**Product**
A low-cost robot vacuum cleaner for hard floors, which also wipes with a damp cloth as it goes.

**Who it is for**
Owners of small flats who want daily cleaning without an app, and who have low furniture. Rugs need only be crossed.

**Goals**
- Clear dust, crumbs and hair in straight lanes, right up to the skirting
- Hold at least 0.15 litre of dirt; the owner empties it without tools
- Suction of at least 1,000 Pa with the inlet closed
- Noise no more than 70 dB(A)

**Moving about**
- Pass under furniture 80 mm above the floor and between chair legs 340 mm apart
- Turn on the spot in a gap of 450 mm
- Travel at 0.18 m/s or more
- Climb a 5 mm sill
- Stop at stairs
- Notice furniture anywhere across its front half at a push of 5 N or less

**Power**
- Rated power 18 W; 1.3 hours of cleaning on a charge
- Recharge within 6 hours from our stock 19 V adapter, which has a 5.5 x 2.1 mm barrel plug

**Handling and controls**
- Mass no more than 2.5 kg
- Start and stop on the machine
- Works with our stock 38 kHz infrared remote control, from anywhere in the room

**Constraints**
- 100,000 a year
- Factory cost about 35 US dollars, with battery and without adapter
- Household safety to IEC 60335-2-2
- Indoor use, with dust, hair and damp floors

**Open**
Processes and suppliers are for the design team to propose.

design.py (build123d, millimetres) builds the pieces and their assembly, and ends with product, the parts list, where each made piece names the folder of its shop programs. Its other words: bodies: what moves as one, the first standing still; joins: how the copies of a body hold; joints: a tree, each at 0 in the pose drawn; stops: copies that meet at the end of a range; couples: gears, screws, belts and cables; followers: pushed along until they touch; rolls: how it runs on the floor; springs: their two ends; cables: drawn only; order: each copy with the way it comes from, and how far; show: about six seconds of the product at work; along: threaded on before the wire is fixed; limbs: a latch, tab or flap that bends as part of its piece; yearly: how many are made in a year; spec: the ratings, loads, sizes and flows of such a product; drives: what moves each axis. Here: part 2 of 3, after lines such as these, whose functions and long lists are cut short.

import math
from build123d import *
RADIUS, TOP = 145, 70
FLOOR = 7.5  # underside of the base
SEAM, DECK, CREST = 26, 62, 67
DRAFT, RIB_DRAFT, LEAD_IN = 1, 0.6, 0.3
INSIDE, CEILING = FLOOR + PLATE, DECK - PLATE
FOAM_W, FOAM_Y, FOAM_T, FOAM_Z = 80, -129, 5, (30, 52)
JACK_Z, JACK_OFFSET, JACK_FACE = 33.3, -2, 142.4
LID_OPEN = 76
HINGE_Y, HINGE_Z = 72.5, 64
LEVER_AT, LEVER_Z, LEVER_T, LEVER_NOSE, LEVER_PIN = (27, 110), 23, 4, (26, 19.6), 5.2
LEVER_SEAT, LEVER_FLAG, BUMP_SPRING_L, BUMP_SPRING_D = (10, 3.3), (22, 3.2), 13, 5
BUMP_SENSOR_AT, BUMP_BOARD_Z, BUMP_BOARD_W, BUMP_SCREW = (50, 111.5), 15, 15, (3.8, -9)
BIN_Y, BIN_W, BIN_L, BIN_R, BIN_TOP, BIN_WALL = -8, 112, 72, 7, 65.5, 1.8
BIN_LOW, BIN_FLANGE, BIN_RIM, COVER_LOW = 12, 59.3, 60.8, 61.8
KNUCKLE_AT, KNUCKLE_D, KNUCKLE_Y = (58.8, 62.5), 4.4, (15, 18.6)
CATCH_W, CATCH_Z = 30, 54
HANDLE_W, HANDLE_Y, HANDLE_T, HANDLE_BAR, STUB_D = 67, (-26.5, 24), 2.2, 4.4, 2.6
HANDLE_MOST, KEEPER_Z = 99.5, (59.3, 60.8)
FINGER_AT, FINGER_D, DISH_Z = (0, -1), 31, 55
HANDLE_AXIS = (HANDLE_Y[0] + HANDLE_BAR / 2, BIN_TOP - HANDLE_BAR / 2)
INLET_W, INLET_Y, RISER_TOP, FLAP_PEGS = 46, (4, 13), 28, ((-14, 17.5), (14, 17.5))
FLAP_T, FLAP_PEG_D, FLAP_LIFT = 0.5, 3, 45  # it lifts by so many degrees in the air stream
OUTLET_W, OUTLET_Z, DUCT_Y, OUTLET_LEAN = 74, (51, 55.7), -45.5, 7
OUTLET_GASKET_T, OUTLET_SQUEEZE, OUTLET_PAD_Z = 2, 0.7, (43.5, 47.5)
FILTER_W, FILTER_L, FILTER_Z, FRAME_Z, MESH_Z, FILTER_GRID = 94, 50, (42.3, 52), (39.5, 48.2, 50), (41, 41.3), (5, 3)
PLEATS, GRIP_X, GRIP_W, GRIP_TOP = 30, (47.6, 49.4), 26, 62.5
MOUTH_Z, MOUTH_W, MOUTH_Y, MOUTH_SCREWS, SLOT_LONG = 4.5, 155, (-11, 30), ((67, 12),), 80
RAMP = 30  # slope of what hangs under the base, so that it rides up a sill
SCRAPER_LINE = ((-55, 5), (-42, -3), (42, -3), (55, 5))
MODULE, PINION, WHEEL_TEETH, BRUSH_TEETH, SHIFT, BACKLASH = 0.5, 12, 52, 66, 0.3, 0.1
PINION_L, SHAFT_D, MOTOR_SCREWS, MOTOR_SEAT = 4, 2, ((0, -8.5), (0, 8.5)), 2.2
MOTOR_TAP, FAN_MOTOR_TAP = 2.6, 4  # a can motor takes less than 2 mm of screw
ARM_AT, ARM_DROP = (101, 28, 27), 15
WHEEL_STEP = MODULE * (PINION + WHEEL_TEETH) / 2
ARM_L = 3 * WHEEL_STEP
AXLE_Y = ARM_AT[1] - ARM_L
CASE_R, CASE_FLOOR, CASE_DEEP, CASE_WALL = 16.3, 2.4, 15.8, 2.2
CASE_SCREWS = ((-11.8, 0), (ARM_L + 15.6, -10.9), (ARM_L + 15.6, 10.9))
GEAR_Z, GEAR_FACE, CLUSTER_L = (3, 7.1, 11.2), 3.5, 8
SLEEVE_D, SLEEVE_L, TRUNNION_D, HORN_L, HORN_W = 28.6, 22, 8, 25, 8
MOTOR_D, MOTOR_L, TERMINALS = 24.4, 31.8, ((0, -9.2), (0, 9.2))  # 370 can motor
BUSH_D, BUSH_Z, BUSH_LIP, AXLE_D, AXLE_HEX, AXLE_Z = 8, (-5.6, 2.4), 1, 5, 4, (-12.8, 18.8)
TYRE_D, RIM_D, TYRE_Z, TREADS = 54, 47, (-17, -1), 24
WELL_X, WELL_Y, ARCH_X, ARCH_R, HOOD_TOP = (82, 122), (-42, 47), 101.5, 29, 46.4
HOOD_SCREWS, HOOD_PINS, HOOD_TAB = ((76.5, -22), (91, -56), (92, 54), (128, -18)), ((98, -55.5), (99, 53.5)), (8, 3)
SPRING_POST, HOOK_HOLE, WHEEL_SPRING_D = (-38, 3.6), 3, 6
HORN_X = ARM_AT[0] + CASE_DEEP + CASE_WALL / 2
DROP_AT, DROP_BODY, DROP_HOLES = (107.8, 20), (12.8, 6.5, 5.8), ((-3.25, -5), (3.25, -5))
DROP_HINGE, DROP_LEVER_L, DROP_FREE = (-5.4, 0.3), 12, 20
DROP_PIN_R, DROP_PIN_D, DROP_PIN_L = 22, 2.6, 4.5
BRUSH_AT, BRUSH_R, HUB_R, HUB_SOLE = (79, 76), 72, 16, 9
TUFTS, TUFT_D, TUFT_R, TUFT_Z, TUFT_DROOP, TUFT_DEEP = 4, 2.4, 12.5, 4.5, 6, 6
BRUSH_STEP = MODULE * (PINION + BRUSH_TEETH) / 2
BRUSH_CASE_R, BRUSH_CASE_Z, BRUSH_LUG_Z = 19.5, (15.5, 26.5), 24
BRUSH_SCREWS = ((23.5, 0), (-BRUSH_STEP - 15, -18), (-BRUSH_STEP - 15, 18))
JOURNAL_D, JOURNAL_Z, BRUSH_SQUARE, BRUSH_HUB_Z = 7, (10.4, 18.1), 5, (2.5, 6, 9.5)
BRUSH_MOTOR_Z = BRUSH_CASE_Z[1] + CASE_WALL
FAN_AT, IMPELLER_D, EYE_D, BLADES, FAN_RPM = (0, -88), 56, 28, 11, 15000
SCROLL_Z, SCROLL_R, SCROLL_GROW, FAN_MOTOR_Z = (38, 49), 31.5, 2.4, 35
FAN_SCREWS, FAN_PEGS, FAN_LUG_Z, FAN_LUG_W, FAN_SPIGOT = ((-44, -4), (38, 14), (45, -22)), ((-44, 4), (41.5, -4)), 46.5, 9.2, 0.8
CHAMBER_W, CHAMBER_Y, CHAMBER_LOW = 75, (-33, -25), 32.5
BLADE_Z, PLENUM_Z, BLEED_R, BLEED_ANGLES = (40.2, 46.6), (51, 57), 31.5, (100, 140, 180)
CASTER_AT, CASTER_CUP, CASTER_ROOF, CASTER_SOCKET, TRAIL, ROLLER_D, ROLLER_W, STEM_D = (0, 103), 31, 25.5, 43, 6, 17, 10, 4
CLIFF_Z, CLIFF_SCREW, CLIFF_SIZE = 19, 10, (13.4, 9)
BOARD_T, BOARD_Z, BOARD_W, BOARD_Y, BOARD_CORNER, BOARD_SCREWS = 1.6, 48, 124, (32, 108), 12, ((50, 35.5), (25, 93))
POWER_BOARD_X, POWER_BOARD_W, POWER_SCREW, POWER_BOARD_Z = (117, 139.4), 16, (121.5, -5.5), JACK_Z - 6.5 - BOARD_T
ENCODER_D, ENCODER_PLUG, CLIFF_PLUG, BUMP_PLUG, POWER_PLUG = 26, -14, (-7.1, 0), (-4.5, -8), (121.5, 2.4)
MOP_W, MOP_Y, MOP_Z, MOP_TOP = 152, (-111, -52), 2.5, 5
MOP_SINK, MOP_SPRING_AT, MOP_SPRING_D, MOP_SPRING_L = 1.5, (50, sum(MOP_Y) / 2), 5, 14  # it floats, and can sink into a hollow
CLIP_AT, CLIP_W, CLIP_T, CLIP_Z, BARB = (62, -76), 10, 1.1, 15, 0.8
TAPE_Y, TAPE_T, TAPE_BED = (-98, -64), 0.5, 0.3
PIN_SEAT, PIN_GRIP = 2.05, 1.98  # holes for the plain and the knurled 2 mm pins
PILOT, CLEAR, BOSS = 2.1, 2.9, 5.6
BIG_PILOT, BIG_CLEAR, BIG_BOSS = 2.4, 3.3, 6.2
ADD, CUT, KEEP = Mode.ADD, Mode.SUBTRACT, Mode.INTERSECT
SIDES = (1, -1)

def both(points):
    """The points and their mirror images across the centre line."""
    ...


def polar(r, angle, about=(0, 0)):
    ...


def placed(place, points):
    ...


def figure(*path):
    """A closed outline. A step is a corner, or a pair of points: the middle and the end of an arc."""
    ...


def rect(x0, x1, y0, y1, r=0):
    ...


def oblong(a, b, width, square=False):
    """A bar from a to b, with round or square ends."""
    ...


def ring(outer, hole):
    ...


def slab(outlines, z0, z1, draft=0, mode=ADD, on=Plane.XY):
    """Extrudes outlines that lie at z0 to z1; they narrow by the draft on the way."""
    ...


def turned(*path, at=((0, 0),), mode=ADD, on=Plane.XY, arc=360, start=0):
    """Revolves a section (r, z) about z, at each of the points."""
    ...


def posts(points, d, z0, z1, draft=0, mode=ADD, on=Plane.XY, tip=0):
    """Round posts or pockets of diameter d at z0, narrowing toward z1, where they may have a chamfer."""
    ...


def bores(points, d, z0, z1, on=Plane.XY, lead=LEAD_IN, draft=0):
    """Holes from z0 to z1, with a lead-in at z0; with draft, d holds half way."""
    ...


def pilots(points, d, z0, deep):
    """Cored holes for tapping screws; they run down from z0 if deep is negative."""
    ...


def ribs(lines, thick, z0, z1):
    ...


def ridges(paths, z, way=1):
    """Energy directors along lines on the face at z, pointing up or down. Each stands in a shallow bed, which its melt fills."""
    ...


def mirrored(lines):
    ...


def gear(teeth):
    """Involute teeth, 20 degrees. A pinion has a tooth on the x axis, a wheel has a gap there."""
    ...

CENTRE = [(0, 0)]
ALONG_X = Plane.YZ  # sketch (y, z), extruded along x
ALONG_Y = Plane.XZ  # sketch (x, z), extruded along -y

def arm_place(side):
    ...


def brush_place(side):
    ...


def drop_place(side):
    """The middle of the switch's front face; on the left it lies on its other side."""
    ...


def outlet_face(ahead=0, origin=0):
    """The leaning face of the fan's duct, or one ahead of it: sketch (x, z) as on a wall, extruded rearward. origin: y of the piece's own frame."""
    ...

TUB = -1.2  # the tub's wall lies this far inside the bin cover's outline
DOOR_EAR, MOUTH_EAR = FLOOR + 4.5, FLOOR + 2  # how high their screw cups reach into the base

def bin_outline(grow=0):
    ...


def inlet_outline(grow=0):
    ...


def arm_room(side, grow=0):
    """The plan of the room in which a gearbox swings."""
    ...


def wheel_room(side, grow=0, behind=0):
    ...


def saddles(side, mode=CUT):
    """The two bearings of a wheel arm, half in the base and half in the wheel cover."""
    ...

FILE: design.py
def make_bump_lever():
    # The same lever, turned over, serves the other side
    x, y = LEVER_SEAT
    with BuildPart() as lever:
        with BuildSketch():
            Circle(4.5)
            add(oblong((0, 0), LEVER_NOSE, 3.6))
            with Locations(LEVER_NOSE):
                Circle(2.5)
            add(figure((x - 3.5, y), (x + 3.2, y), (x + 3.2, y + 4.5), (x - 3.5, y + 0.5)))
            add(rect(LEVER_FLAG[0] - 0.7, LEVER_FLAG[0] + 0.7, LEVER_FLAG[1], LEVER_NOSE[1] - 3.6))
        extrude(amount=LEVER_T / 2, both=True)
        for side in SIDES:  # the flag's tip is tall enough to cover the beam
            slab(rect(LEVER_FLAG[0] - 0.7, LEVER_FLAG[0] + 0.7, LEVER_FLAG[1], LEVER_FLAG[1] + 6), side * LEVER_T / 2, side * (LEVER_T / 2 + 1.2), 2)
        posts([(x, 0)], 3.6, -y, 3 - y, on=ALONG_Y, tip=0.6)
        for side in SIDES:
            bores(CENTRE, LEVER_PIN + 0.25, side * LEVER_T / 2, 0)
    return lever.part


def make_spring(d, wire, length):
    with BuildPart() as spring:
        Cylinder(d / 2, length, align=(Align.CENTER, Align.CENTER, Align.MIN))
        Hole(d / 2 - wire)
    return spring.part


BUMP_WIRE, MOP_WIRE, WHEEL_WIRE = 0.35, 0.35, 0.7
WHEEL_SPRING_Y = (ARM_AT[1] - HOOK_HOLE / 2, SPRING_POST[0] - SPRING_POST[1] / 2)  # its hooks bear in the horn's hole and behind the post
WHEEL_SPRING_L = WHEEL_SPRING_Y[0] - WHEEL_SPRING_Y[1]


def make_bump_spring():
    return make_spring(BUMP_SPRING_D, BUMP_WIRE, BUMP_SPRING_L)


def make_mop_spring():
    return make_spring(MOP_SPRING_D, MOP_WIRE, MOP_SPRING_L)


def make_wheel_spring():
    return make_spring(WHEEL_SPRING_D, WHEEL_WIRE, WHEEL_SPRING_L)


# Dust bin


PAD_FACE = outlet_face(OUTLET_GASKET_T - OUTLET_SQUEEZE)


def pad_section():
    """A wedge round the tub's window. It clears the gasket on the way down, and squeezes it over the last 6 mm."""
    (foot, knee), inside = OUTLET_PAD_Z, BIN_Y - BIN_L / 2 - TUB + 0.6
    face = [(PAD_FACE.from_local_coords((0, z)).Y, z) for z in (knee, BIN_FLANGE)]
    return figure((inside, foot), *face, (face[1][0], BIN_RIM), (inside, BIN_RIM))


def outlet_window(mode):
    slab(outlet_outline(), BIN_L / 2 - BIN_Y - 4, RADIUS, mode=mode, on=ALONG_Y)
    slab(outlet_outline(0.7), 0.3, -0.7, 45, mode, PAD_FACE)  # its edge is broken


def make_bin_tub(staked=True):
    x, z = KNUCKLE_AT
    with BuildPart() as tub:
        slab(bin_outline(TUB), BIN_FLANGE, BIN_LOW, DRAFT)
        chamfer(tub.edges().group_by(Axis.Z)[0], 1)
        slab(bin_outline(), BIN_FLANGE, BIN_RIM)
        slab(pad_section(), -OUTLET_W / 2 - 3.5, OUTLET_W / 2 + 3.5, on=ALONG_X)
        slab(bin_outline(TUB - BIN_WALL), BIN_RIM, BIN_LOW + BIN_WALL, DRAFT, CUT)
        # Riser from the mouth, with the pegs of its flap
        slab(inlet_outline(1.7), BIN_LOW + 1, RISER_TOP, DRAFT)
        ribs([[(px, INLET_Y[1] + 1), (px, BIN_Y + BIN_L / 2 - 3)] for px, py in FLAP_PEGS], 3.5, BIN_LOW + 1, RISER_TOP)
        posts(FLAP_PEGS, FLAP_PEG_D, RISER_TOP, RISER_TOP + FLAP_T + 2 * (not staked))
        if staked:
            posts(FLAP_PEGS, 4.6, RISER_TOP + FLAP_T, RISER_TOP + FLAP_T + 0.85)
        slab(inlet_outline(), BIN_LOW, RISER_TOP, DRAFT, CUT)
        # Ribs that carry the filter frame, and the window to the fan
        ribs(mirrored([[(BIN_W / 2 - 6.5, BIN_Y + dy), (BIN_W / 2 - 2.6, BIN_Y + dy)] for dy in (-20, 20)]), 2.1, BIN_LOW + 1, FRAME_Z[1])
        outlet_window(CUT)
        # Hinge bar on the right, ledges for the catch on the left
        r, reach = KNUCKLE_D / 2, KNUCKLE_Y[0] - 0.3
        slab(figure((BIN_W / 2 - 1, BIN_FLANGE), (BIN_W / 2, BIN_FLANGE), (x - 1.9, z - 2.6), (x, z - r), (polar(r, 45, KNUCKLE_AT), (x - r, z)), (x - r, BIN_RIM), (BIN_W / 2 - 1, BIN_RIM)), -BIN_Y - reach, -BIN_Y + reach, on=ALONG_Y)
        for side in SIDES:
            bores([KNUCKLE_AT], 2.15, -BIN_Y + side * reach, -BIN_Y + side * (reach - 4.8), on=ALONG_Y)
        for dy in (-9, 0, 9):
            slab(figure((1.8 - BIN_W / 2, CATCH_Z), (-1 - BIN_W / 2, CATCH_Z), (-1 - BIN_W / 2, CATCH_Z + 0.8), (-BIN_W / 2, BIN_FLANGE), (1.8 - BIN_W / 2, BIN_FLANGE)), -BIN_Y + dy - 1, -BIN_Y + dy + 1, on=ALONG_Y)
    return tub.part


def outlet_outline(grow=0):
    return rect(-OUTLET_W / 2 - grow, OUTLET_W / 2 + grow, OUTLET_Z[0] - grow, OUTLET_Z[1] + grow, 1)


def handle_outline(grow=0, rear=None):
    r, rear = HANDLE_W / 2 + grow, HANDLE_Y[0] - grow if rear is None else rear
    centre = HANDLE_Y[1] - HANDLE_W / 2
    return figure((-r, rear), (r, rear), (r, centre), ((0, centre + r), (-r, centre)))


def catch_section():
    x = -BIN_W / 2
    return figure((x + 1.5, BIN_TOP - 0.8), (x - 0.5, BIN_TOP - 0.8), ((x - 3.2, BIN_TOP - 1.9), (x - 4.6, BIN_TOP - 4.5)), (x - 5.6, CATCH_Z + 2.5), (x - 8.6, CATCH_Z - 1.2), (x - 7.8, CATCH_Z - 2.2), (x - 2, CATCH_Z - 2.2),
                  (x - 0.2, CATCH_Z - 0.2), (x - 0.2, CATCH_Z), (x - 5.1, CATCH_Z), (x - 3.7, BIN_TOP - 4.7), ((x - 2.5, BIN_TOP - 2.9), (x - 0.5, BIN_TOP - 2.2)), (x + 1.5, BIN_TOP - 2.2))


STUB_L = 3


def keeper_outline(inset=0):
    half, y, reach = HANDLE_W / 2 + STUB_L + 2 - inset, HANDLE_AXIS[0], 4.4 - inset
    return rect(-half, half, y - reach, y + reach, 1.5 - inset)


def make_bin_cover():
    (x, z), (hy, hz), half = KNUCKLE_AT, HANDLE_AXIS, HANDLE_W / 2
    recess, under = BIN_TOP - HANDLE_T - 0.2, BIN_TOP - BIN_WALL
    with BuildPart() as cover:
        slab(bin_outline(), COVER_LOW, BIN_TOP, 2)
        fillet(cover.edges().group_by(Axis.Z)[-1], 1.8)
        slab(bin_outline(-2.2), COVER_LOW, under, 2, CUT)
        # Recess for the handle, frame round its bar, and the finger dish
        slab(handle_outline(2), under + 0.5, COVER_LOW, 2)
        slab(keeper_outline(), under + 0.5, KEEPER_Z[1], DRAFT)
        turned((0, DISH_Z - 1.6), (FINGER_D / 2 - 3.3, DISH_Z - 1.6), (FINGER_D / 2 + 1.6, COVER_LOW + 0.5), (0, COVER_LOW + 0.5), at=[FINGER_AT])
        slab(handle_outline(0.4), BIN_TOP, recess, mode=CUT)
        slab(rect(-half - 0.4, half + 0.4, HANDLE_Y[0] - 0.4, hy + HANDLE_BAR / 2 + 0.15), BIN_TOP, KEEPER_Z[1], mode=CUT)  # leant on, the bar bears on the front of this slot
        turned((0, DISH_Z), (FINGER_D / 2 - 5.5, DISH_Z), ((FINGER_D / 2 - 4.3, DISH_Z + 0.4), (FINGER_D / 2 - 3.5, DISH_Z + 1.2)), (FINGER_D / 2, recess), (0, recess), at=[FINGER_AT], mode=CUT)
        # The stubs come from below into their seats
        slab(oblong((hy, hz - 0.05), (hy, KEEPER_Z[0]), STUB_D + 0.3), -half - STUB_L - 0.4, half + STUB_L + 0.4, mode=CUT, on=ALONG_X)
        # Fingers that hold the filter and its frame down
        ribs(mirrored([[(FILTER_W / 2 - 3.5, BIN_Y + dy), (FILTER_W / 2 + 1.5, BIN_Y + dy)] for dy in (-20, 20)]), 1.5, under + 0.5, FILTER_Z[1])
        # Knuckles and catch
        r = KNUCKLE_D / 2
        for side in SIDES:
            ends = [-BIN_Y + side * y for y in KNUCKLE_Y]
            slab(figure((BIN_W / 2 - 1.5, COVER_LOW), (x - r + 0.11, COVER_LOW), ((x + r, z), (x, z + r)), (BIN_W / 2 - 1.5, z + r)), *ends, on=ALONG_Y)
            bores([KNUCKLE_AT], PIN_GRIP, ends[1], ends[0], on=ALONG_Y, lead=0.2)
        slab(catch_section(), -BIN_Y - CATCH_W / 2, -BIN_Y + CATCH_W / 2, on=ALONG_Y)
    return cover.part


def make_bin_handle():
    with BuildPart() as handle:
        slab(handle_outline(rear=HANDLE_AXIS[0]), BIN_TOP - HANDLE_T, BIN_TOP)
        posts([FINGER_AT], FINGER_D, BIN_TOP - HANDLE_T, BIN_TOP, mode=CUT)
        fillet([e for e in handle.edges().group_by(Axis.Z)[-1] if e.center().Y > HANDLE_AXIS[0] + 1 or e.geom_type == GeomType.CIRCLE], 1)
        posts([HANDLE_AXIS], HANDLE_BAR, -HANDLE_W / 2, HANDLE_W / 2, on=ALONG_X)
        for side in SIDES:
            posts([HANDLE_AXIS], STUB_D, 0, side * (HANDLE_W / 2 + STUB_L), on=ALONG_X, tip=LEAD_IN)
    return handle.part


def make_handle_keeper(welded=True):
    # It shuts the handle's slot against the suction, and its lugs carry the stubs
    (y, z), inner = HANDLE_AXIS, HANDLE_W / 2 + 0.6
    with BuildPart() as keeper:
        slab(keeper_outline(), KEEPER_Z[1], KEEPER_Z[0], DRAFT)
        slab([rect(side * inner, side * (inner + STUB_L - 0.4), y - STUB_D / 2, y + STUB_D / 2) for side in SIDES], KEEPER_Z[1], z - STUB_D / 2 - 0.1, 2)
        if not welded:
            ridges([keeper_outline(0.8).wire()], KEEPER_Z[1])
    return keeper.part


def filter_outline(grow=0):
    return rect(-FILTER_W / 2 - grow, FILTER_W / 2 + grow, BIN_Y - FILTER_L / 2 - grow, BIN_Y + FILTER_L / 2 + grow, 3 + grow)


def grip_window():
    return rect(BIN_Y + 3 - GRIP_W / 2, BIN_Y + GRIP_W / 2 - 3, FILTER_Z[1] + 0.5, GRIP_TOP - 2.5, 2)


def make_filter_frame():
    # It is lifted out by its two finger loops, with the filter in it, to empty the tub
    (across, along), bar = FILTER_GRID, 2
    w, l = (FILTER_W - 4) / across, (FILTER_L - 4) / along
    with BuildPart() as frame:
        slab(bin_outline(TUB - BIN_WALL - 0.6), *FRAME_Z[1:])
        slab(filter_outline(1.9), FRAME_Z[1], FRAME_Z[0], DRAFT)
        slab(filter_outline(0.25), FRAME_Z[2], MESH_Z[0], DRAFT, CUT)
        slab([rect(side * GRIP_X[0], side * GRIP_X[1], BIN_Y - GRIP_W / 2, BIN_Y + GRIP_W / 2, 0.6) for side in SIDES], FRAME_Z[2], GRIP_TOP, RIB_DRAFT)
        slab(grip_window(), -BIN_W / 2, BIN_W / 2, mode=CUT, on=ALONG_X)
        with BuildSketch(Plane.XY.offset(FRAME_Z[0])):
            with Locations((0, BIN_Y)):
                with GridLocations(w, l, across, along):
                    RectangleRounded(w - bar, l - bar, 1.5)
        extrude(amount=2, mode=CUT)
    return frame.part


def make_filter_mesh():
    with BuildPart() as mesh:
        slab(filter_outline(-0.3), 0, MESH_Z[1] - MESH_Z[0])
    return mesh.part


def make_cartridge_seal():
    with BuildPart() as seal:
        slab(ring(filter_outline(), rect(3.05 - FILTER_W / 2, FILTER_W / 2 - 3.05, BIN_Y + 3.05 - FILTER_L / 2, BIN_Y + FILTER_L / 2 - 3.05, 1)), 0, 1.5)
    return seal.part


def make_pleated_filter():
    low, high = FILTER_Z
    w = FILTER_W - 4
    zigzag = [(-w / 2 + k * w / (2 * PLEATS), low + 0.1 if k % 2 else high - 1.7) for k in range(2 * PLEATS + 1)]
    with BuildPart() as cartridge:
        slab(ring(filter_outline(), filter_outline(-2.5)), low, high)
        slab(figure(*zigzag, *[(x, z + 1.6) for x, z in reversed(zigzag)]), -BIN_Y - FILTER_L / 2 + 2, -BIN_Y + FILTER_L / 2 - 2, on=ALONG_Y)
    return cartridge.part


def flap_outline():
    with BuildSketch() as sketch:
        add(rect(-INLET_W / 2 - 2.5, INLET_W / 2 + 2.5, INLET_Y[0] - 2.5, FLAP_PEGS[0][1] + 4.6, 2))
        with Locations(*FLAP_PEGS):
            Circle(FLAP_PEG_D / 2, mode=CUT)
    return sketch.sketch


def make_inlet_flap():
    with BuildPart() as flap:
        slab(flap_outline(), 0, FLAP_T)
    return flap.part


def make_cover_seal():
    with BuildPart() as seal:
        slab(ring(bin_outline(0.05), bin_outline(TUB - BIN_WALL)), 0, 1.5)
    return seal.part


def make_filter_seal():
    # It wipes the tub's wall all round the filter frame
    with BuildPart() as seal:
        slab(ring(bin_outline(-2.85), bin_outline(-5.9)), 0, 1)
    return seal.part


def make_inlet_gasket():
    with BuildPart() as gasket:
        slab(ring(inlet_outline(4.4), inlet_outline(0.8)), 0, 2.2)
    return gasket.part


def make_outlet_gasket():
    with BuildPart() as gasket:
        slab(ring(outlet_outline(3.05), outlet_outline()), 0, OUTLET_GASKET_T)
    return gasket.part


# Suction mouth and wiping plate


def scraper_outline(width):
    with BuildSketch() as sketch:
        for a, b in zip(SCRAPER_LINE, SCRAPER_LINE[1:]):
            add(oblong(a, b, width))
    return sketch.sketch


def make_mouth():
    outline, land = rect(-MOUTH_W / 2, MOUTH_W / 2, *MOUTH_Y, 8), FLOOR - 0.7
    with BuildPart() as mouth:
        slab(outline, FLOOR, land)
        slab(outline, land, MOUTH_Z, 90 - RAMP)
        slab(inlet_outline(2), FLOOR, INSIDE, 2)
        posts(both(MOUTH_SCREWS), 8.8, FLOOR, MOUTH_EAR, DRAFT, tip=LEAD_IN)
        slab(inlet_outline(), MOUTH_Z, INSIDE, mode=CUT)
        slab(figure((-SLOT_LONG / 2 - 0.4, MOUTH_Z - 0.1), (SLOT_LONG / 2 + 0.4, MOUTH_Z - 0.1), (INLET_W / 2 - 1, FLOOR - 1), (1 - INLET_W / 2, FLOOR - 1)), -INLET_Y[0] + 2, -INLET_Y[1] - 2, mode=CUT, on=ALONG_Y)
        slab(scraper_outline(4.4), FLOOR, FLOOR - 1, mode=CUT)
        slab(scraper_outline(1.6), FLOOR, MOUTH_Z, mode=CUT)
        posts(both(MOUTH_SCREWS), 5.5, MOUTH_Z, MOUTH_EAR - 2.1, DRAFT, CUT)
        posts(both(MOUTH_SCREWS), CLEAR, MOUTH_Z, MOUTH_EAR, mode=CUT)
    return mouth.part


def make_scraper():
    # Its flange is clamped between mouth and base
    with BuildPart() as scraper:
        slab(scraper_outline(4), FLOOR - 1, FLOOR)
        slab([oblong(a, b, 1.4) for a, b in zip(SCRAPER_LINE, SCRAPER_LINE[1:])], FLOOR - 1, 0.6, 2)
    return scraper.part


def mop_outline(inset=0):
    return rect(inset - MOP_W / 2, MOP_W / 2 - inset, MOP_Y[0] + inset, MOP_Y[1] - inset, max(3 - inset, 1))


def barb_windows():
    x, y = CLIP_AT
    return [rect(side * (x - 0.15), side * (x + 2.2), y - CLIP_W / 2, y + CLIP_W / 2) for side in SIDES]


def tape_outline(grow=0):
    return rect(-55 - grow, 55 + grow, -6 - grow, 6 + grow)


def make_mop_plate():
    (x, y), barb = CLIP_AT, CLIP_Z + MOP_SINK
    with BuildPart() as plate:
        slab(mop_outline(), MOP_TOP, MOP_Z, DRAFT)
        fillet(plate.edges().group_by(Axis.Z)[0], 1)
        # Clips that guide it in the base, with barbs that are ramped both ways; pegs that grip the springs; beds for the tapes
        for side in SIDES:
            clip = [(x - 0.15, MOP_TOP - 1), (x - 0.15, MOP_TOP), (x, barb - 0.05), (x + BARB, barb + 0.45), (x + BARB, barb + 0.9), (x - 0.2, barb + 3.4), (x - CLIP_T + 0.05, barb + 3.4), (x - CLIP_T - 0.25, MOP_TOP - 1)]
            slab(figure(*[(side * u, v) for u, v in clip]), -y - CLIP_W / 2, -y + CLIP_W / 2, on=ALONG_Y)
        slab(barb_windows(), MOP_Z, MOP_TOP, mode=CUT)
        posts(both([MOP_SPRING_AT]), MOP_SPRING_D - 2 * MOP_WIRE + 0.05, MOP_TOP, MOP_TOP + 2.5, 2, tip=0.5)
        slab([Pos(0, ty) * tape_outline(0.3) for ty in TAPE_Y], MOP_Z, MOP_Z + TAPE_BED, mode=CUT)
    return plate.part


def make_hook_tape():
    with BuildPart() as tape:
        slab(tape_outline(), 0, TAPE_T)
    return tape.part


def make_mop_cloth():
    with BuildPart() as cloth:
        slab(rect(4 - MOP_W / 2, MOP_W / 2 - 4, MOP_Y[0] + 2, MOP_Y[1] - 2, 6), 0, MOP_Z)
    return cloth.part


# Wheel units


GEAR_PINS = [(WHEEL_STEP, 0), (2 * WHEEL_STEP, 0)]
AXLE = [(ARM_L, 0)]


def case_outline(inset=0):
    return oblong((0, 0), (ARM_L, 0), 2 * (CASE_R - inset))


def make_gear_case():
    with BuildPart() as case:
        slab(case_outline(), 0, CASE_DEEP, RIB_DRAFT)
        slab(case_outline(CASE_WALL), CASE_DEEP, CASE_FLOOR, RIB_DRAFT, CUT)
        posts(CASE_SCREWS[:1], BOSS + 0.2, CASE_FLOOR - 0.5, CASE_DEEP, RIB_DRAFT)
        posts(CASE_SCREWS[1:], BOSS + 0.6, 0, CASE_DEEP, RIB_DRAFT)
        slab(case_lap(0.1), CASE_DEEP, CASE_DEEP - 1.1, mode=CUT)
        # Sleeve round the motor, which is also the arm's inner trunnion
        step = WELL_X[0] + 0.5 - ARM_AT[0]
        turned((MOTOR_D / 2 + 0.1, 0), (SLEEVE_D / 2 + 0.9, 0), (SLEEVE_D / 2 + 0.7, step), (SLEEVE_D / 2, step), (SLEEVE_D / 2 - 0.04, -SLEEVE_L), (MOTOR_D / 2 + 0.7, -SLEEVE_L), (MOTOR_D / 2 + 0.33, 0.5 - SLEEVE_L))
        posts(AXLE, BUSH_D + 4, 0, BUSH_Z[0] - BUSH_LIP, DRAFT)
        for pin, z in zip(GEAR_PINS, GEAR_Z):
            posts([pin], 4.4, CASE_FLOOR - 0.5, z - 0.2, RIB_DRAFT)
            bores([pin], PIN_SEAT, z - 0.2, 1, lead=0.2)
        # The bush is pressed home against a lip
        turned((0, CASE_FLOOR), (BUSH_D / 2 + LEAD_IN, CASE_FLOOR), (BUSH_D / 2, CASE_FLOOR - 0.6), (BUSH_D / 2 - 0.04, BUSH_Z[0] + 3), (BUSH_D / 2 - 0.04, BUSH_Z[0]), (0, BUSH_Z[0]), at=AXLE, mode=CUT)
        posts(AXLE, AXLE_D + 0.8, BUSH_Z[0], BUSH_Z[0] - BUSH_LIP, mode=CUT)
        bores(CENTRE, 6.5, 0, CASE_FLOOR)
        posts(MOTOR_SCREWS, 3.2, 0, CASE_FLOOR, mode=CUT)
        posts(MOTOR_SCREWS, 6.2, CASE_FLOOR, MOTOR_SEAT, mode=CUT)
        pilots(CASE_SCREWS, PILOT, CASE_DEEP, -9)
    return case.part


def case_lap(grow=0):
    """The lap of the gearbox's seam, along its two straight sides and round the axle."""
    with BuildSketch() as sketch:
        add(case_outline(1.3 - grow))
        add(case_outline(CASE_WALL + 0.1 + 2 * grow), mode=CUT)
        add(rect(-CASE_R, -6 - grow, -CASE_R, CASE_R), mode=CUT)
    return sketch.sketch


def make_gear_cover(side):
    out = CASE_DEEP + CASE_WALL
    horn = (0, -side * HORN_L)
    with BuildPart() as cover:
        with BuildSketch(Plane.XY.offset(CASE_DEEP)):
            add(case_outline())
            add(oblong((0, 0), horn, HORN_W))
            with Locations(*CASE_SCREWS[1:]):
                Circle(BOSS / 2 + 0.3)
            with Locations(horn):
                Circle(HOOK_HOLE / 2, mode=CUT)  # for the spring's hook
            with Locations(*CASE_SCREWS):
                Circle(CLEAR / 2, mode=CUT)
        extrude(amount=CASE_WALL)
        slab(case_lap(), CASE_DEEP, CASE_DEEP - 1)
        posts([(0, -side * DROP_PIN_R)], DROP_PIN_D, CASE_DEEP, CASE_DEEP - DROP_PIN_L, RIB_DRAFT, tip=LEAD_IN)
        shoulder = WELL_X[1] - 0.5 - ARM_AT[0]
        turned((0, out), (5.2, out), (5.1, shoulder), (TRUNNION_D / 2, shoulder), (TRUNNION_D / 2, shoulder + 2.5), (TRUNNION_D / 2 - LEAD_IN, shoulder + 2.8), (0, shoulder + 2.8))
        posts(CENTRE, 4.8, CASE_DEEP, shoulder + 1, DRAFT, CUT)
        posts(AXLE, 7, out, AXLE_Z[1] + 1.5, 2)
        posts(GEAR_PINS, 4.6, out, out + 0.6)
        for pin, z in zip(GEAR_PINS + AXLE, (GEAR_Z[0] + CLUSTER_L, GEAR_Z[1] + CLUSTER_L, GEAR_Z[2] + 4)):
            posts([pin], 5.6 if pin in AXLE else 4.4, CASE_DEEP, z + 0.2, RIB_DRAFT)
            bores([pin], 3.15 if pin in AXLE else PIN_SEAT, z + 0.2, AXLE_Z[1] + 0.3 if pin in AXLE else 17.3, lead=0.2)
    return cover.part


def make_right_gear_cover():
    return make_gear_cover(1)

def make_left_gear_cover():
    return make_gear_cover(-1)


def gear_web(teeth, z0, z1, hub):
    """Thins a wheel between hub and rim, from both faces."""
    rim, depth = MODULE * teeth / 2 - 2.4, (z1 - z0 - 1.6) / 2
    for z, way in ((z0, 1), (z1, -1)):
        turned((hub / 2, z), (rim, z), (rim - 0.2, z + way * depth), (hub / 2 + 0.2, z + way * depth), mode=CUT)


def make_cluster_gear():
    with BuildPart() as cluster:
        slab(gear(WHEEL_TEETH), 0, GEAR_FACE)
        gear_web(WHEEL_TEETH, 0, GEAR_FACE, 8)
        slab(gear(PINION), GEAR_FACE, CLUSTER_L)
        bores(CENTRE, 2.12, 0, CLUSTER_L)
    return cluster.part


def make_axle_gear():
    with BuildPart() as wheel:
        slab(gear(WHEEL_TEETH), 0, 4)
        gear_web(WHEEL_TEETH, 0, 4, 9)
        bores(CENTRE, 3.92, 0, 4)
    return wheel.part


def make_motor_pinion():
    with BuildPart() as pinion:
        slab(gear(PINION), 0, PINION_L)
        for end in (0, PINION_L):
            bores(CENTRE, SHAFT_D - 0.05, end, PINION_L / 2, lead=0.2)
    return pinion.part


AXLE_SHOULDER, AXLE_TAP = BUSH_Z[0] - BUSH_LIP - 0.4, 6.5


def axle_section():
    """Hexagon for the wheel, journal, collar, knurled seat for the gear, and the outer journal."""
    r, seat = AXLE_D / 2, GEAR_Z[2] + 4
    return [(0, AXLE_Z[0]), (r - 0.6, AXLE_Z[0]), (r - 0.2, AXLE_Z[0] + 0.4), (r - 0.2, AXLE_SHOULDER), (r, AXLE_SHOULDER), (r, BUSH_Z[1] + 0.2), (3.7, BUSH_Z[1] + 0.2), (3.7, BUSH_Z[1] + 1.8), (2, BUSH_Z[1] + 1.8),
            (2, seat - 0.4), (1.5, seat + 0.1), (1.5, AXLE_Z[1] - LEAD_IN), (1.5 - LEAD_IN, AXLE_Z[1]), (0, AXLE_Z[1])]


def make_axle():
    with BuildPart() as axle:
        turned(*axle_section())
        with BuildSketch(Plane.XY.offset(AXLE_Z[0])):
            Circle(AXLE_D)
            RegularPolygon(AXLE_HEX / 2, 6, major_radius=False, mode=CUT)
        extrude(amount=AXLE_SHOULDER - AXLE_Z[0], mode=CUT)
        posts(CENTRE, 2, AXLE_Z[0], AXLE_Z[0] + AXLE_TAP, mode=CUT)  # M2
    return axle.part


def make_axle_bush():
    # Each chamfer ends in a land, so that the punches have no knife edges
    (low, high), bore, out, step, land = BUSH_Z, AXLE_D / 2 + 0.03, BUSH_D / 2, 0.3, 0.12
    with BuildPart() as bush:
        turned((bore, low + step), (bore + land, low + step), (bore + land + step, low), (out - land - step, low), (out - land, low + step), (out, low + step),
               (out, high - step), (out - land, high - step), (out - land - step, high), (bore + land + step, high), (bore + land, high - step), (bore, high - step))
    return bush.part


WHEEL_SEAT = AXLE_Z[0] - 1.6


def make_wheel():
    low, high = TYRE_Z
    middle, r = (low + high) / 2, RIM_D / 2
    with BuildPart() as wheel:
        turned((0, WHEEL_SEAT), (4.2, WHEEL_SEAT), (4.3, middle - 1), (r - 2, middle - 1), (r - 1.85, low), (r - 0.15, low), (r, middle - 1), (r + 0.8, middle - 1), (r + 0.8, middle + 1), (r, middle + 1), (r - 0.15, high),
               (r - 1.85, high), (r - 2, middle + 1), (4.3, middle + 1), (4.3, AXLE_SHOULDER), (0, AXLE_SHOULDER))
        ribs([[polar(3.8, 60 * k), polar(r - 1.2, 60 * k)] for k in range(6)], 1.4, middle, WHEEL_SEAT + 0.5)
        with BuildSketch(Plane.XY.offset(AXLE_SHOULDER)):
            RegularPolygon(AXLE_HEX / 2 + 0.05, 6, major_radius=False)
        extrude(amount=AXLE_Z[0] - AXLE_SHOULDER, mode=CUT)
        posts(CENTRE, 2.3, WHEEL_SEAT, AXLE_Z[0], mode=CUT)
    return wheel.part


def make_tyre():
    low, high = TYRE_Z
    middle, r, out = (low + high) / 2, RIM_D / 2, TYRE_D / 2
    with BuildPart() as tyre:
        turned((r - 0.15, low), (out - 0.9, low), (out - 0.1, low + 0.8), (out, middle), (out - 0.1, high - 0.8), (out - 0.9, high), (r - 0.15, high), (r, middle + 1), (r + 0.8, middle + 1), (r + 0.8, middle - 1), (r, middle - 1))
        for end, start in ((low, 0), (high, 180 / TREADS)):  # two staggered rows of grooves
            slab([Rot(0, 0, start + 360 * k / TREADS) * rect(out - 1.5, out + 1, -1.2, 1.2) for k in range(TREADS)], end, middle + math.copysign(0.6, end - middle), DRAFT, CUT)
    return tyre.part


def can_motor(d, length, tap=MOTOR_TAP):
    """The can of a motor: its face lies on z = 0, with a boss and two M3 holes."""
    turned((0, 1.7), (3.2, 1.7), (3.2, 0), (d / 2 - 0.6, 0), (d / 2, -0.6), (d / 2, 0.4 - length), (d / 2 - 0.4, -length), (0, -length))
    posts(MOTOR_SCREWS, 3, 0, -tap, mode=CUT)


def make_wheel_motor():
    with BuildPart() as motor:
        can_motor(MOTOR_D, MOTOR_L)
        posts(TERMINALS, 1.2, -MOTOR_L, -MOTOR_L - 2.6)
        posts(CENTRE, SHAFT_D + 0.04, -MOTOR_L, 2, mode=CUT)
    return motor.part


def make_rotor(z0, z1):
    with BuildPart() as rotor:
        posts(CENTRE, SHAFT_D, z0, z1, tip=0.2)
    return rotor.part


MAGNET_Z = -MOTOR_L - BOARD_T - 1.6


def make_encoder_magnet():
    with BuildPart() as magnet:
        posts(CENTRE, 10, 0, -2.5)
        posts(CENTRE, SHAFT_D - 0.03, 0, -2.5, mode=CUT)
    return magnet.part


def hood_form(side, grow):
    """The wheel cover's outside (grow = its wall) or the room in it (0)."""
    with BuildPart() as form:
        slab(wheel_room(side, grow, behind=3), ARM_AT[2], DECK, DRAFT)
        posts([(AXLE_Y, ARM_AT[2])], 2 * (ARCH_R + grow), 0, side * RADIUS, mode=KEEP, on=ALONG_X)
        slab(arm_room(side, grow), ARM_AT[2], HOOD_TOP - 2 + grow, DRAFT)
    return form.part


def make_wheel_cover(side, staked=True):
    y, z = ARM_AT[1:]
    drop = math.radians(ARM_DROP)
    stop = y - HORN_W / 2 / math.cos(drop) - (HOOD_TOP - z) * math.tan(drop)  # the horn meets the slot's end at full drop
    screws, (rear_pin, front_pin) = ([(side * px, py) for px, py in points] for points in (HOOD_SCREWS, HOOD_PINS))
    (tab_w, tab_t), pegs, switch_top = HOOD_TAB, placed(drop_place(side), DROP_HOLES), HOOD_TOP + DROP_BODY[2]
    with BuildPart() as cover:
        add(hood_form(side, 2))
        slab([oblong(p, (side * min(max(abs(p[0]), WELL_X[0] + 2), WELL_X[1]), min(max(p[1], WELL_Y[0]), WELL_Y[1] - 2)), tab_w) for p in (*screws, rear_pin, front_pin)], z, z + tab_t)
        add(hood_form(side, 0), mode=CUT)
        saddles(side)
        ribs([[(side * (ARCH_X + 0.5), AXLE_Y + 2), (side * (WELL_X[1] + 0.5), AXLE_Y + 2)]], 3, HOOD_TOP - 1, z + CASE_R)  # upper stop
        slab(rect(side * (HORN_X - 1.7), side * (HORN_X + 1.7), stop, y + HORN_W / 2 + 1), HOOD_TOP - 3, HOOD_TOP, mode=CUT)
        posts([(side * HORN_X, SPRING_POST[0])], SPRING_POST[1] + 0.12, HOOD_TOP - 0.5, CEILING - 0.5, RIB_DRAFT, tip=0.5)
        ribs([[(side * HORN_X, SPRING_POST[0] - 5), (side * HORN_X, SPRING_POST[0] + 28)]], 1.6, HOOD_TOP - 0.5, z + HORN_L - WHEEL_SPRING_D / 2 - 0.5)
        posts(screws, CLEAR, z, z + tab_t, mode=CUT)
        bores([front_pin], 3, z, z + tab_t)  # a hole and a slot for the base's pins
        slab(oblong(polar(0.4, 90, rear_pin), polar(0.4, 270, rear_pin), 3), z, z + tab_t, mode=CUT)
        # A gap that the horn's pin comes up through, and the pegs of the drop switch
        slab(rect(side * (HORN_X - DROP_PIN_L - 1.6), side * HORN_X, y - DROP_PIN_D / 2 - 0.5, y + DROP_PIN_D / 2 + 0.5), HOOD_TOP - 3, HOOD_TOP, mode=CUT)
        posts(pegs, 1.9, HOOD_TOP - 0.5, switch_top + 1.7 * (not staked))
        if staked:
            posts(pegs, 3.2, switch_top, switch_top + 0.6)
    return cover.part


def make_right_wheel_cover():
    return make_wheel_cover(1)


def make_left_wheel_cover():
    return make_wheel_cover(-1)


def make_drop_switch():
    w, l, t = DROP_BODY
    with BuildPart() as switch:
        slab(rect(-w / 2, w / 2, -l, 0), -t / 2, t / 2)
        posts(DROP_HOLES, 2, -t / 2, t / 2, mode=CUT)
        slab([rect(x - 0.2, x + 0.2, -l - 3.5, -l) for x in (-5.08, 0, 5.08)], -0.45, 0.45)
        posts([DROP_HINGE], 1.6, -t / 2, t / 2)
        slab(rect(-w / 2, DROP_HINGE[0] + 1, DROP_HINGE[1] - 0.6, 2), -2.05, 2.05, mode=CUT)
        posts([DROP_HINGE], 0.85, -2.5, 2.5, mode=CUT)
    return switch.part


def make_drop_lever():
    with BuildPart() as lever:
        slab(oblong(DROP_HINGE, polar(DROP_LEVER_L, DROP_FREE, DROP_HINGE), 0.3, square=True), -2, 2)
        posts([DROP_HINGE], 0.8, -2.45, 2.45)
    return lever.part


# Side brushes


IDLER = [(-BRUSH_STEP, 0)]
IDLER_Z, IDLER_L, IDLER_FACE, IDLER_PIN_Z = JOURNAL_Z[1], 7.4, 3, 15.7


def brush_outline(inset=0):
    return oblong(IDLER[0], (0, 0), 2 * (BRUSH_CASE_R - inset))


def brush_lugs():
    with BuildSketch() as sketch:
        add(brush_outline())
        for p in BRUSH_SCREWS:
            add(oblong(p, (0, 0) if p[0] > 0 else IDLER[0], 7))
        with Locations(*BRUSH_SCREWS):
            Circle(BIG_CLEAR / 2, mode=CUT)
    return sketch.sketch


def make_brush_case():
    low, high = BRUSH_CASE_Z
    with BuildPart() as case:
        slab(brush_lugs(), BRUSH_LUG_Z, high)
        slab(brush_outline(), BRUSH_LUG_Z, low, DRAFT)
        slab(brush_outline(1.8), high, low + 2, DRAFT, CUT)
        posts(CENTRE, JOURNAL_D + 4.4, low, JOURNAL_Z[0], DRAFT)
        posts(CENTRE, JOURNAL_D + 4, low + 1, JOURNAL_Z[1])
        posts(IDLER, 4.6, low + 1, IDLER_Z - 0.2)
        posts(IDLER, 5, low, low - 1.2, 5)
        bores(CENTRE, JOURNAL_D + 0.14, JOURNAL_Z[1], JOURNAL_Z[0], draft=RIB_DRAFT)
        bores(IDLER, PIN_SEAT, IDLER_Z - 0.2, IDLER_PIN_Z, lead=0.2)
    return case.part


def make_brush_cover():
    low = BRUSH_CASE_Z[1]
    with BuildPart() as cover:
        slab(brush_lugs(), low, BRUSH_MOTOR_Z)
        slab(ring(brush_outline(1.95), brush_outline(3)), low, low - 0.7)
        posts(IDLER, 4.6, low, IDLER_Z + IDLER_L + 0.2)
        posts(IDLER, 4.6, BRUSH_MOTOR_Z, BRUSH_MOTOR_Z + 0.6)
        bores(IDLER, PIN_SEAT, IDLER_Z + IDLER_L + 0.2, IDLER_PIN_Z + 12.3, lead=0.2)
        bores(CENTRE, 6.5, BRUSH_MOTOR_Z, low)
        posts(MOTOR_SCREWS, 3.2, low, BRUSH_MOTOR_Z, mode=CUT)
    return cover.part


def make_brush_idler():
    with BuildPart() as idler:
        slab(gear(BRUSH_TEETH), IDLER_L - IDLER_FACE, IDLER_L)
        gear_web(BRUSH_TEETH, IDLER_L - IDLER_FACE, IDLER_L, 8)
        slab(gear(PINION), 0, IDLER_L - IDLER_FACE)
        bores(CENTRE, 2.12, IDLER_L, 0)
    return idler.part


BRUSH_GEAR_Z = (JOURNAL_Z[1] + 0.1, JOURNAL_Z[1] + 3.5)


def make_brush_gear():
    _, seat, top = BRUSH_HUB_Z
    with BuildPart() as wheel:
        slab(gear(BRUSH_TEETH), *BRUSH_GEAR_Z)
        gear_web(BRUSH_TEETH, *BRUSH_GEAR_Z, JOURNAL_D + 3)
        posts(CENTRE, JOURNAL_D, BRUSH_GEAR_Z[0], top, RIB_DRAFT, tip=0.15)
        slab(rect(*[s * BRUSH_SQUARE / 2 for s in (-1, 1, -1, 1)], 0.7), top, seat, DRAFT)
        posts(CENTRE, 3.8, BRUSH_GEAR_Z[1], seat + 8.6, DRAFT, CUT)
        bores(CENTRE, PILOT, seat, seat + 7.4, lead=0.2, draft=RIB_DRAFT)
    return wheel.part


def tuft_place(k):
    """z runs along the tuft, from the flank of the hub outward."""
    return Rot(0, 0, 360 * k / TUFTS) * Pos(TUFT_R, 0, TUFT_Z) * Rot(0, 90 + TUFT_DROOP, 0)


HUB_RIM = FLOOR - 0.4


def make_brush_hub(drilled=True):
    # A shallow cone, which rides up a sill from any side; its spokes hold the tufts
    (low, seat, top), slope, wall = BRUSH_HUB_Z, math.tan(math.radians(RAMP)), 1.6
    with BuildPart() as hollow:
        turned((5.6, HUB_RIM), (5.7, low + wall), (HUB_SOLE - 0.4, low + wall), (HUB_SOLE - 0.4 + (HUB_RIM - low - wall) / slope, HUB_RIM))
        slab([oblong((0, 0), polar(HUB_R, 360 * k / TUFTS), 4.8, square=True) for k in range(TUFTS)], low, top, 2, CUT)
    with BuildPart() as hub:
        turned((0, low), (HUB_SOLE, low), (HUB_R, low + (HUB_R - HUB_SOLE) * slope), (HUB_R, HUB_RIM), (5.6, HUB_RIM), (5.5, top), (0, top))
        add(hollow.part, mode=CUT)
        slab(rect(*[s * (BRUSH_SQUARE / 2 + 0.08) for s in (-1, 1, -1, 1)], 0.6), top, seat, DRAFT, CUT)
        posts(CENTRE, 5.5, low, seat - 1.3, DRAFT, CUT)
        posts(CENTRE, CLEAR, low, seat, mode=CUT)
        for k in range(TUFTS * drilled):
            posts(CENTRE, TUFT_D, 3, -TUFT_DEEP, mode=CUT, on=Plane(tuft_place(k)))
    return hub.part


def make_tuft():
    length, droop, thick = BRUSH_R - TUFT_R, math.radians(TUFT_DROOP), 0.6
    tip = (TUFT_Z - thick / 2 - 0.03 - length * math.sin(droop)) / math.cos(droop)
    with BuildPart() as tuft:
        posts(CENTRE, TUFT_D + 0.1, -TUFT_DEEP + 0.3, 2)
        for x, y in CENTRE + [polar(0.8, 40 + 60 * k) for k in range(6)]:
            with BuildLine():
                TangentArc((x, y, 1.5), (tip, 5.7 * y, length), tangent=(0, 0, 1))
            with BuildSketch(Plane.XY.offset(1.5)):
                with Locations((x, y)):
                    Circle(thick / 2)
            sweep()
    return tuft.part


def make_felt_washer():
    with BuildPart() as washer:
        Cylinder(JOURNAL_D / 2 + 3.2, 1, align=(Align.CENTER, Align.CENTER, Align.MIN))
        Hole(JOURNAL_D / 2 + 0.1)
    return washer.part


BRUSH_MOTOR_L, BRUSH_TAGS = 19.5, 12


def make_brush_motor():
    with BuildPart() as motor:
        can_motor(32, BRUSH_MOTOR_L)
        slab([rect(BRUSH_TAGS - 0.2, BRUSH_TAGS + 0.2, y - 1, y + 1) for y in (-3, 3)], -BRUSH_MOTOR_L, -BRUSH_MOTOR_L - 2.5)
        posts(CENTRE, SHAFT_D + 0.04, 2 - BRUSH_MOTOR_L, 2, mode=CUT)
    return motor.part


# Fan


FAN_MOUTH = FOAM_Y - FAN_AT[1] + 0.2
DUCT = DUCT_Y - FAN_AT[1]


def scroll_outline(grow=0):
    """Four arcs of growing radius, from the tongue round to the outlet at the rear."""
    h, r = SCROLL_GROW / 2, SCROLL_R + grow
    arcs = [((h, -h), r - SCROLL_GROW, 250, 270), ((h, h), r, 270, 360), ((-h, h), r + SCROLL_GROW, 0, 90), ((-h, -h), r + 2 * SCROLL_GROW, 90, 180)]
    if grow:
        arcs[0] = ((h, -h), r - SCROLL_GROW, 255, 270)
    tongue, end = polar(arcs[0][1], arcs[0][2], arcs[0][0]), FAN_MOUTH - (not grow)
    return figure((tongue[0], end), tongue, *[(polar(radius, (a + b) / 2, c), polar(radius, b, c)) for c, radius, a, b in arcs], (-h - arcs[-1][1], end))


def chamber_outline(grow=0, deep=False):
    """The room in which the air spreads over the whole exhaust foam. Behind the volute its floor steps down."""
    half = CHAMBER_W / 2 + grow
    with BuildSketch() as sketch:
        add(rect(-half, half, FAN_MOUTH - (not grow), CHAMBER_Y[not deep] + grow))
        if not grow:
            with Locations((SCROLL_GROW / 2, SCROLL_GROW / 2)):
                Circle(SCROLL_R + 2, mode=CUT)
    return sketch.sketch


def volute_rooms():
    low, high = SCROLL_Z
    slab([scroll_outline(), chamber_outline()], high, low, DRAFT, CUT)
    slab(chamber_outline(deep=True), high, CHAMBER_LOW, DRAFT, CUT)


def fan_lugs():
    with BuildSketch() as sketch:
        add([scroll_outline(2), chamber_outline(2)])
        for p in FAN_SCREWS + FAN_PEGS:
            add(oblong(p, (0, 0), FAN_LUG_W))
        with Locations(*FAN_SCREWS):
            Circle(BIG_CLEAR / 2, mode=CUT)
    return sketch.sketch


def make_scroll():
    low, high = SCROLL_Z
    with BuildPart() as scroll:
        slab(fan_lugs(), FAN_LUG_Z, high)
        slab([scroll_outline(2), chamber_outline(2)], FAN_LUG_Z, low - 2, DRAFT)
        slab(chamber_outline(2, deep=True), FAN_LUG_Z, CHAMBER_LOW - 2, DRAFT)
        turned((0, low - 2), (16, low - 2), (15.8, FAN_MOTOR_Z - 2), (14.2, FAN_MOTOR_Z - 2), (14.1, FAN_MOTOR_Z), (0, FAN_MOTOR_Z))
        volute_rooms()
        bores(CENTRE, 6.5, FAN_MOTOR_Z, low)
        posts([polar(BLEED_R, angle) for angle in BLEED_ANGLES], 4, low, low - 2, mode=CUT)  # filtered air that cools the motor
        turned((0, low), (3.4, low), (1.6, low - 1.9), (1.6, FAN_MOTOR_Z), (0, FAN_MOTOR_Z), at=MOTOR_SCREWS, mode=CUT)  # ISO 10642 M3
        # Seats on the base's towers, and pegs that centre the inlet plate on the impeller
        posts(FAN_SCREWS, BIG_BOSS + 0.25, FAN_LUG_Z, FAN_LUG_Z + FAN_SPIGOT, mode=CUT)
        posts(FAN_PEGS, 2.6, high, PLENUM_Z[0], tip=0.5)
    return scroll.part


def plenum_outline(grow=0, front=DUCT + 2):
    r, half = EYE_D / 2 + 8 + grow, OUTLET_W / 2 + 1 + grow
    return figure((half, front), (-half, front), (-half, DUCT - 10), polar(r, 200), ((0, -r), polar(r, -20)), (half, DUCT - 10))


def duct_front():
    """Cuts the leaning face on which the outlet gasket is glued."""
    slab(rect(-RADIUS, RADIUS, FAN_LUG_Z, TOP), 0, -RADIUS, mode=CUT, on=outlet_face(origin=FAN_AT[1]))


SEAT_LOW = FAN_LUG_Z + 0.8


def make_fan_plate():
    low, high = SCROLL_Z[1], PLENUM_Z[0]
    with BuildPart() as plate:
        with BuildSketch(Plane.XY.offset(low)):
            add(fan_lugs())
            add(plenum_outline(2.4))
            Circle(EYE_D / 2 + 1.65, mode=CUT)
        extrude(amount=high - low)
        slab(rect(-OUTLET_W / 2 - 3.4, OUTLET_W / 2 + 3.4, DUCT - 1.2, DUCT + 2), low, SEAT_LOW)  # seat of the gasket
        duct_front()
        slab(ring(plenum_outline(-0.15, DUCT + 3), plenum_outline(-1.2, DUCT + 5)) & rect(-RADIUS, RADIUS, -RADIUS, DUCT - 3), high, high + 1)  # locates the hood
        bores(FAN_PEGS, 2.8, low, high)
    return plate.part


def plenum_room(mode):
    """The room under the hood; a lintel across its mouth backs the gasket's top bar."""
    low, high = PLENUM_Z
    slab(plenum_outline(0, DUCT - 2.4), low, high, DRAFT, mode)
    slab(plenum_outline(0, DUCT + 3), low, OUTLET_Z[1], DRAFT, mode)


def make_fan_hood(welded=True):
    low, high = PLENUM_Z
    with BuildPart() as hood:
        slab(plenum_outline(2.2), low, high + 1.7, DRAFT)
        plenum_room(CUT)
        duct_front()
        if not welded:
            ridges([Wire(plenum_outline(1.1, DUCT).edges().sort_by(Axis.Y)[:-1])], low, -1)
    return hood.part


def make_impeller(welded=True):
    low, high = BLADE_Z
    r = IMPELLER_D / 2
    # Backward-curved blades: about 20 degrees at both the inlet and the outlet
    spine = ((EYE_D / 2 - 0.5, 0), (r - 7.4, -52), (r - 0.8, -88))
    inner, middle, outer = ([polar(reach + side * 0.7, angle) for reach, angle in spine] for side in (-1, 0, 1))
    blade = figure(inner[0], (inner[1], inner[2]), outer[2], (outer[1], outer[0]))
    turns = [Rot(0, 0, 360 * k / BLADES) for k in range(BLADES)]
    with BuildPart() as impeller:
        turned((0, low - 1.4), (r, low - 1.4), (r, low), (3.4, low), (2.6, high - 1.5), (0, high - 1.5))
        slab([turn * blade for turn in turns], low, high, DRAFT)
        bores(CENTRE, SHAFT_D - 0.04, low - 1.4, high - 1.5)
        posts(CENTRE, SHAFT_D + 0.3, high - 1.5, high - 3, 3, CUT)
        if not welded:
            ridges([turn * Edge.make_three_point_arc(*middle).trim(0.18, 0.94) for turn in turns], high)
    return impeller.part


def make_shroud():
    # Its lip centres it on the tips of the blades
    z, r, rim = BLADE_Z[1], EYE_D / 2, IMPELLER_D / 2
    with BuildPart() as shroud:
        turned((r + 1.2, z), (rim, z), (rim, z - 0.7), (rim + 0.9, z - 0.7), (rim + 0.9, z + 1.2), (r + 1.3, z + 1.2), (r + 1.2, z + 4.2), (r, z + 4.2), (r, z + 1.2))
    return shroud.part


FAN_MOTOR_L = 22


def make_fan_motor():
    with BuildPart() as motor:
        can_motor(28, FAN_MOTOR_L - 2, FAN_MOTOR_TAP)
        posts(CENTRE, 26, 2 - FAN_MOTOR_L, 0.5 - FAN_MOTOR_L)  # its driver
        posts(CENTRE, SHAFT_D + 0.04, 4 - FAN_MOTOR_L, 2, mode=CUT)
    return motor.part


# Caster


ROLLER_AXIS = (-TRAIL, ROLLER_D / 2)
FORK_ROOF = (19, 21)


def make_caster_fork():
    (y, z), (low, high), r = ROLLER_AXIS, FORK_ROOF, CASTER_CUP / 2 - 1.5
    inner = ROLLER_W / 2 + 0.4
    with BuildPart() as fork:
        turned((0, low), (r, low), (r, high), (4.2, high), (4, CASTER_ROOF - 0.6), (3, CASTER_ROOF), (0, CASTER_ROOF))
        with BuildPart():
            slab([rect(side * inner, side * (inner + 2.7), -r, r) for side in SIDES] + [rect(-inner - 1, inner + 1, y + ROLLER_D / 2 + 1.5, y + ROLLER_D / 2 + 3.7)], low, 2, RIB_DRAFT)
            # The cheeks are skids, which lift the roller onto a threshold
            slab(figure((y - 5, low), (y - 3.4, z - 1), (y + 2.5, 2.2), (2, 2.2), (10.4, 7.9), (10.7, low)), -r, r, mode=KEEP, on=ALONG_X)
        bores(CENTRE, STEM_D - 0.05, low, CASTER_ROOF, draft=RIB_DRAFT)
        for side in SIDES:
            bores([ROLLER_AXIS], PIN_GRIP, side * (inner + 2.7), side * (inner - 0.2), on=ALONG_X)
    return fork.part


def make_caster_roller():
    r, half = ROLLER_D / 2, ROLLER_W / 2
    with BuildPart() as roller:
        turned((0, -half), (2.7, -half), (2.8, -1), (r - 2.5, -1), (r - 2.4, -half + 0.3), (r - 0.9, -half + 0.3), ((r, 0), (r - 0.9, half - 0.3)), (r - 2.4, half - 0.3), (r - 2.5, 1), (2.8, 1), (2.7, half), (0, half))
        for side in SIDES:
            bores(CENTRE, 2.2, side * half, 0)
    return roller.part


STEM_GROOVE = (CASTER_SOCKET + 0.15, CASTER_SOCKET + 0.8)  # for an E-clip DIN 6799 3.2


def stem_section():
    r, low, top = STEM_D / 2, FORK_ROOF[0], CASTER_SOCKET + 2.5
    return [(0, low - 1.3), (3, low - 1.3), (3.3, low - 1), (3.3, low), (r, low), (r, top - 0.4), (r - 0.4, top), (0, top)]


def make_caster_stem():
    # It is greased in its socket
    with BuildPart() as stem:
        turned(*stem_section())
        turned((1.6, STEM_GROOVE[0]), (STEM_D, STEM_GROOVE[0]), (STEM_D, STEM_GROOVE[1]), (1.6, STEM_GROOVE[1]), mode=CUT)
    return stem.part


# Boards and sensors


def bare_board(outline, holes):
    """holes: (diameter, places)"""
    with BuildPart() as board:
        slab(outline, 0, BOARD_T)
        for d, points in holes:
            posts(points, d, 0, BOARD_T, mode=CUT)
    return board.part


def main_board_shape():
    x, (rear, front), c = BOARD_W / 2, BOARD_Y, BOARD_CORNER
    return figure((-x, rear), (x, rear), (x, front - c), (x - c, front), (c - x, front), (-x, front - c)), [(CLEAR, both(BOARD_SCREWS))]


def cliff_board_shape():
    return rect(-CLIFF_SIZE[0] / 2 - 1.8, CLIFF_SCREW + 3.6, -CLIFF_SIZE[1] / 2, CLIFF_SIZE[1] / 2, 1), [(CLEAR, [(CLIFF_SCREW, 0)])]


def bump_board_shape():
    return rect(-BUMP_BOARD_W / 2, BUMP_BOARD_W / 2, BUMP_SCREW[1] - 3.6, 4.2, 1), [(CLEAR, [BUMP_SCREW])]


def power_board_shape():
    return rect(*POWER_BOARD_X, JACK_OFFSET - POWER_BOARD_W / 2, JACK_OFFSET + POWER_BOARD_W / 2, 1), [(CLEAR, [POWER_SCREW])]


def encoder_board_shape():
    r = ENCODER_D / 2
    return figure(polar(r, 150), (ENCODER_PLUG, r / 2), (ENCODER_PLUG, -r / 2), polar(r, 210), ((r, 0), polar(r, 150))), [(3.5, CENTRE), (1.3, TERMINALS)]


def make_main_board():
    return bare_board(*main_board_shape())


def make_cliff_board():
    outline, holes = cliff_board_shape()
    return bare_board(outline, [*holes, (2.5, [(0, -1.9), (0, 1.9)])])  # for the sensor's clips


def make_bump_board():
    return bare_board(*bump_board_shape())


def make_power_board():
    x, y = JACK_FACE - 10.7, JACK_OFFSET
    with BuildPart() as board:
        add(bare_board(*power_board_shape()))
        slab([oblong((x + dx, y - 1), (x + dx, y + 1), 1) for dx in (-3, 3)] + [oblong((x - 1, y + 4.7), (x + 1, y + 4.7), 1)], 0, BOARD_T, mode=CUT)  # for the jack's lugs
    return board.part


def make_encoder_board():
    return bare_board(*encoder_board_shape())


def cliff_pocket():
    w, l = (size / 2 for size in CLIFF_SIZE)
    slab(rect(1.2 - w, w - 1.2, 1.2 - l, l - 1.2, 0.4), CLIFF_Z, CLIFF_Z - 7.1, DRAFT, CUT)


def make_cliff_cover():
    # Opaque. Lamp and receiver each look down an open channel; the wall between these carries on from the sensor's screen
    w, l = (size / 2 for size in CLIFF_SIZE)
    with BuildPart() as cover:
        slab(rect(-w, w, -l, l, 1), CLIFF_Z, FLOOR + 1.4, DRAFT)
        slab(oblong((0, 0), (CLIFF_SCREW, 0), 6), CLIFF_Z - 1.5, CLIFF_Z)
        cliff_pocket()
        slab([rect(side * 0.7, side * (w - 1.5), 1.5 - l, l - 1.5, 0.4) for side in SIDES], FLOOR + 1.4, CLIFF_Z - 7.1, DRAFT, CUT)
        posts([(CLIFF_SCREW, 0)], CLEAR, CLIFF_Z - 1.5, CLIFF_Z, mode=CUT)
    return cover.part


def make_cliff_sensor():
    # TCRT5000
    with BuildPart() as sensor:
        slab(rect(-5.1, 5.1, -2.9, 2.9), 0, -4)
        slab(rect(-0.8, 0.8, -2.9, 2.9), -4, -7)
        posts(both([(2.75, 0)]), 3, -4, -6.6, tip=0.9)
    return sensor.part


def make_bump_sensor():
    # ITR9608 slotted light barrier
    with BuildPart() as sensor:
        slab(rect(-6.8, 6.8, -3.1, 3.1), 0, 10.9)
        slab(rect(-2.5, 2.5, -4, 4), 2.7, 11, mode=CUT)
    return sensor.part


# Standard parts


def cross_recess(d, top):
    slab([rect(-0.5 * d, 0.5 * d, -0.1 * d, 0.1 * d), rect(-0.1 * d, 0.1 * d, -0.5 * d, 0.5 * d)], top, top - 0.45 * d, mode=CUT)


def make_pan_screw(d, length, head, high, point):
    with BuildPart() as screw:
        tip = 0.1 * d if point > d / 2 else d / 2 - point
        turned((0, -length), (tip, -length), (d / 2, point - length), (d / 2, 0), (head / 2, 0), (head / 2, 0.5 * high), ((0.44 * head, 0.82 * high), (0.31 * head, high)), (0, high))
        cross_recess(d, high)
    return screw.part


def make_tapping_screw(d, length):
    return make_pan_screw(d, length, 1.9 * d, 0.83 * d, 0.8 * d)


def make_countersunk_screw():
    with BuildPart() as screw:
        turned((0, -6), (1.2, -6), (1.5, -5.7), (1.5, -1.86), (3.36, 0), (0, 0))
        with BuildSketch():
            RegularPolygon(1, 6, major_radius=False)
        extrude(amount=-1.2, mode=CUT)
    return screw.part


def make_dowel(length):
    with BuildPart() as pin:
        Cylinder(1, length, align=(Align.CENTER, Align.CENTER, Align.MIN))
        chamfer(pin.edges().filter_by(GeomType.CIRCLE), 0.2)
    return pin.part


def make_washer():
    with BuildPart() as washer:
        Cylinder(3.5, 0.5, align=(Align.CENTER, Align.CENTER, Align.MIN))
        Hole(1.6)
    return washer.part


def make_e_clip():
    with BuildPart() as clip:
        with BuildSketch():
            Circle(3.5)
            Circle(1.6, mode=CUT)
            add(figure((0, -1.35), (1, -1.35), (4, -1.6), (4, 1.6), (1, 1.35), (0, 1.35)), mode=CUT)
        extrude(amount=0.6)
    return clip.part


# Where the copies stand

HERE, FLIP = Location(), Rot(180, 0, 0)
ARMS, BRUSHES = [arm_place(side) for side in SIDES], [brush_place(side) for side in SIDES]
LID_PLACE = Pos(0, HINGE_Y, HINGE_Z) * Rot(-LID_OPEN, 0, 0) * Pos(0, -HINGE_Y, -HINGE_Z)
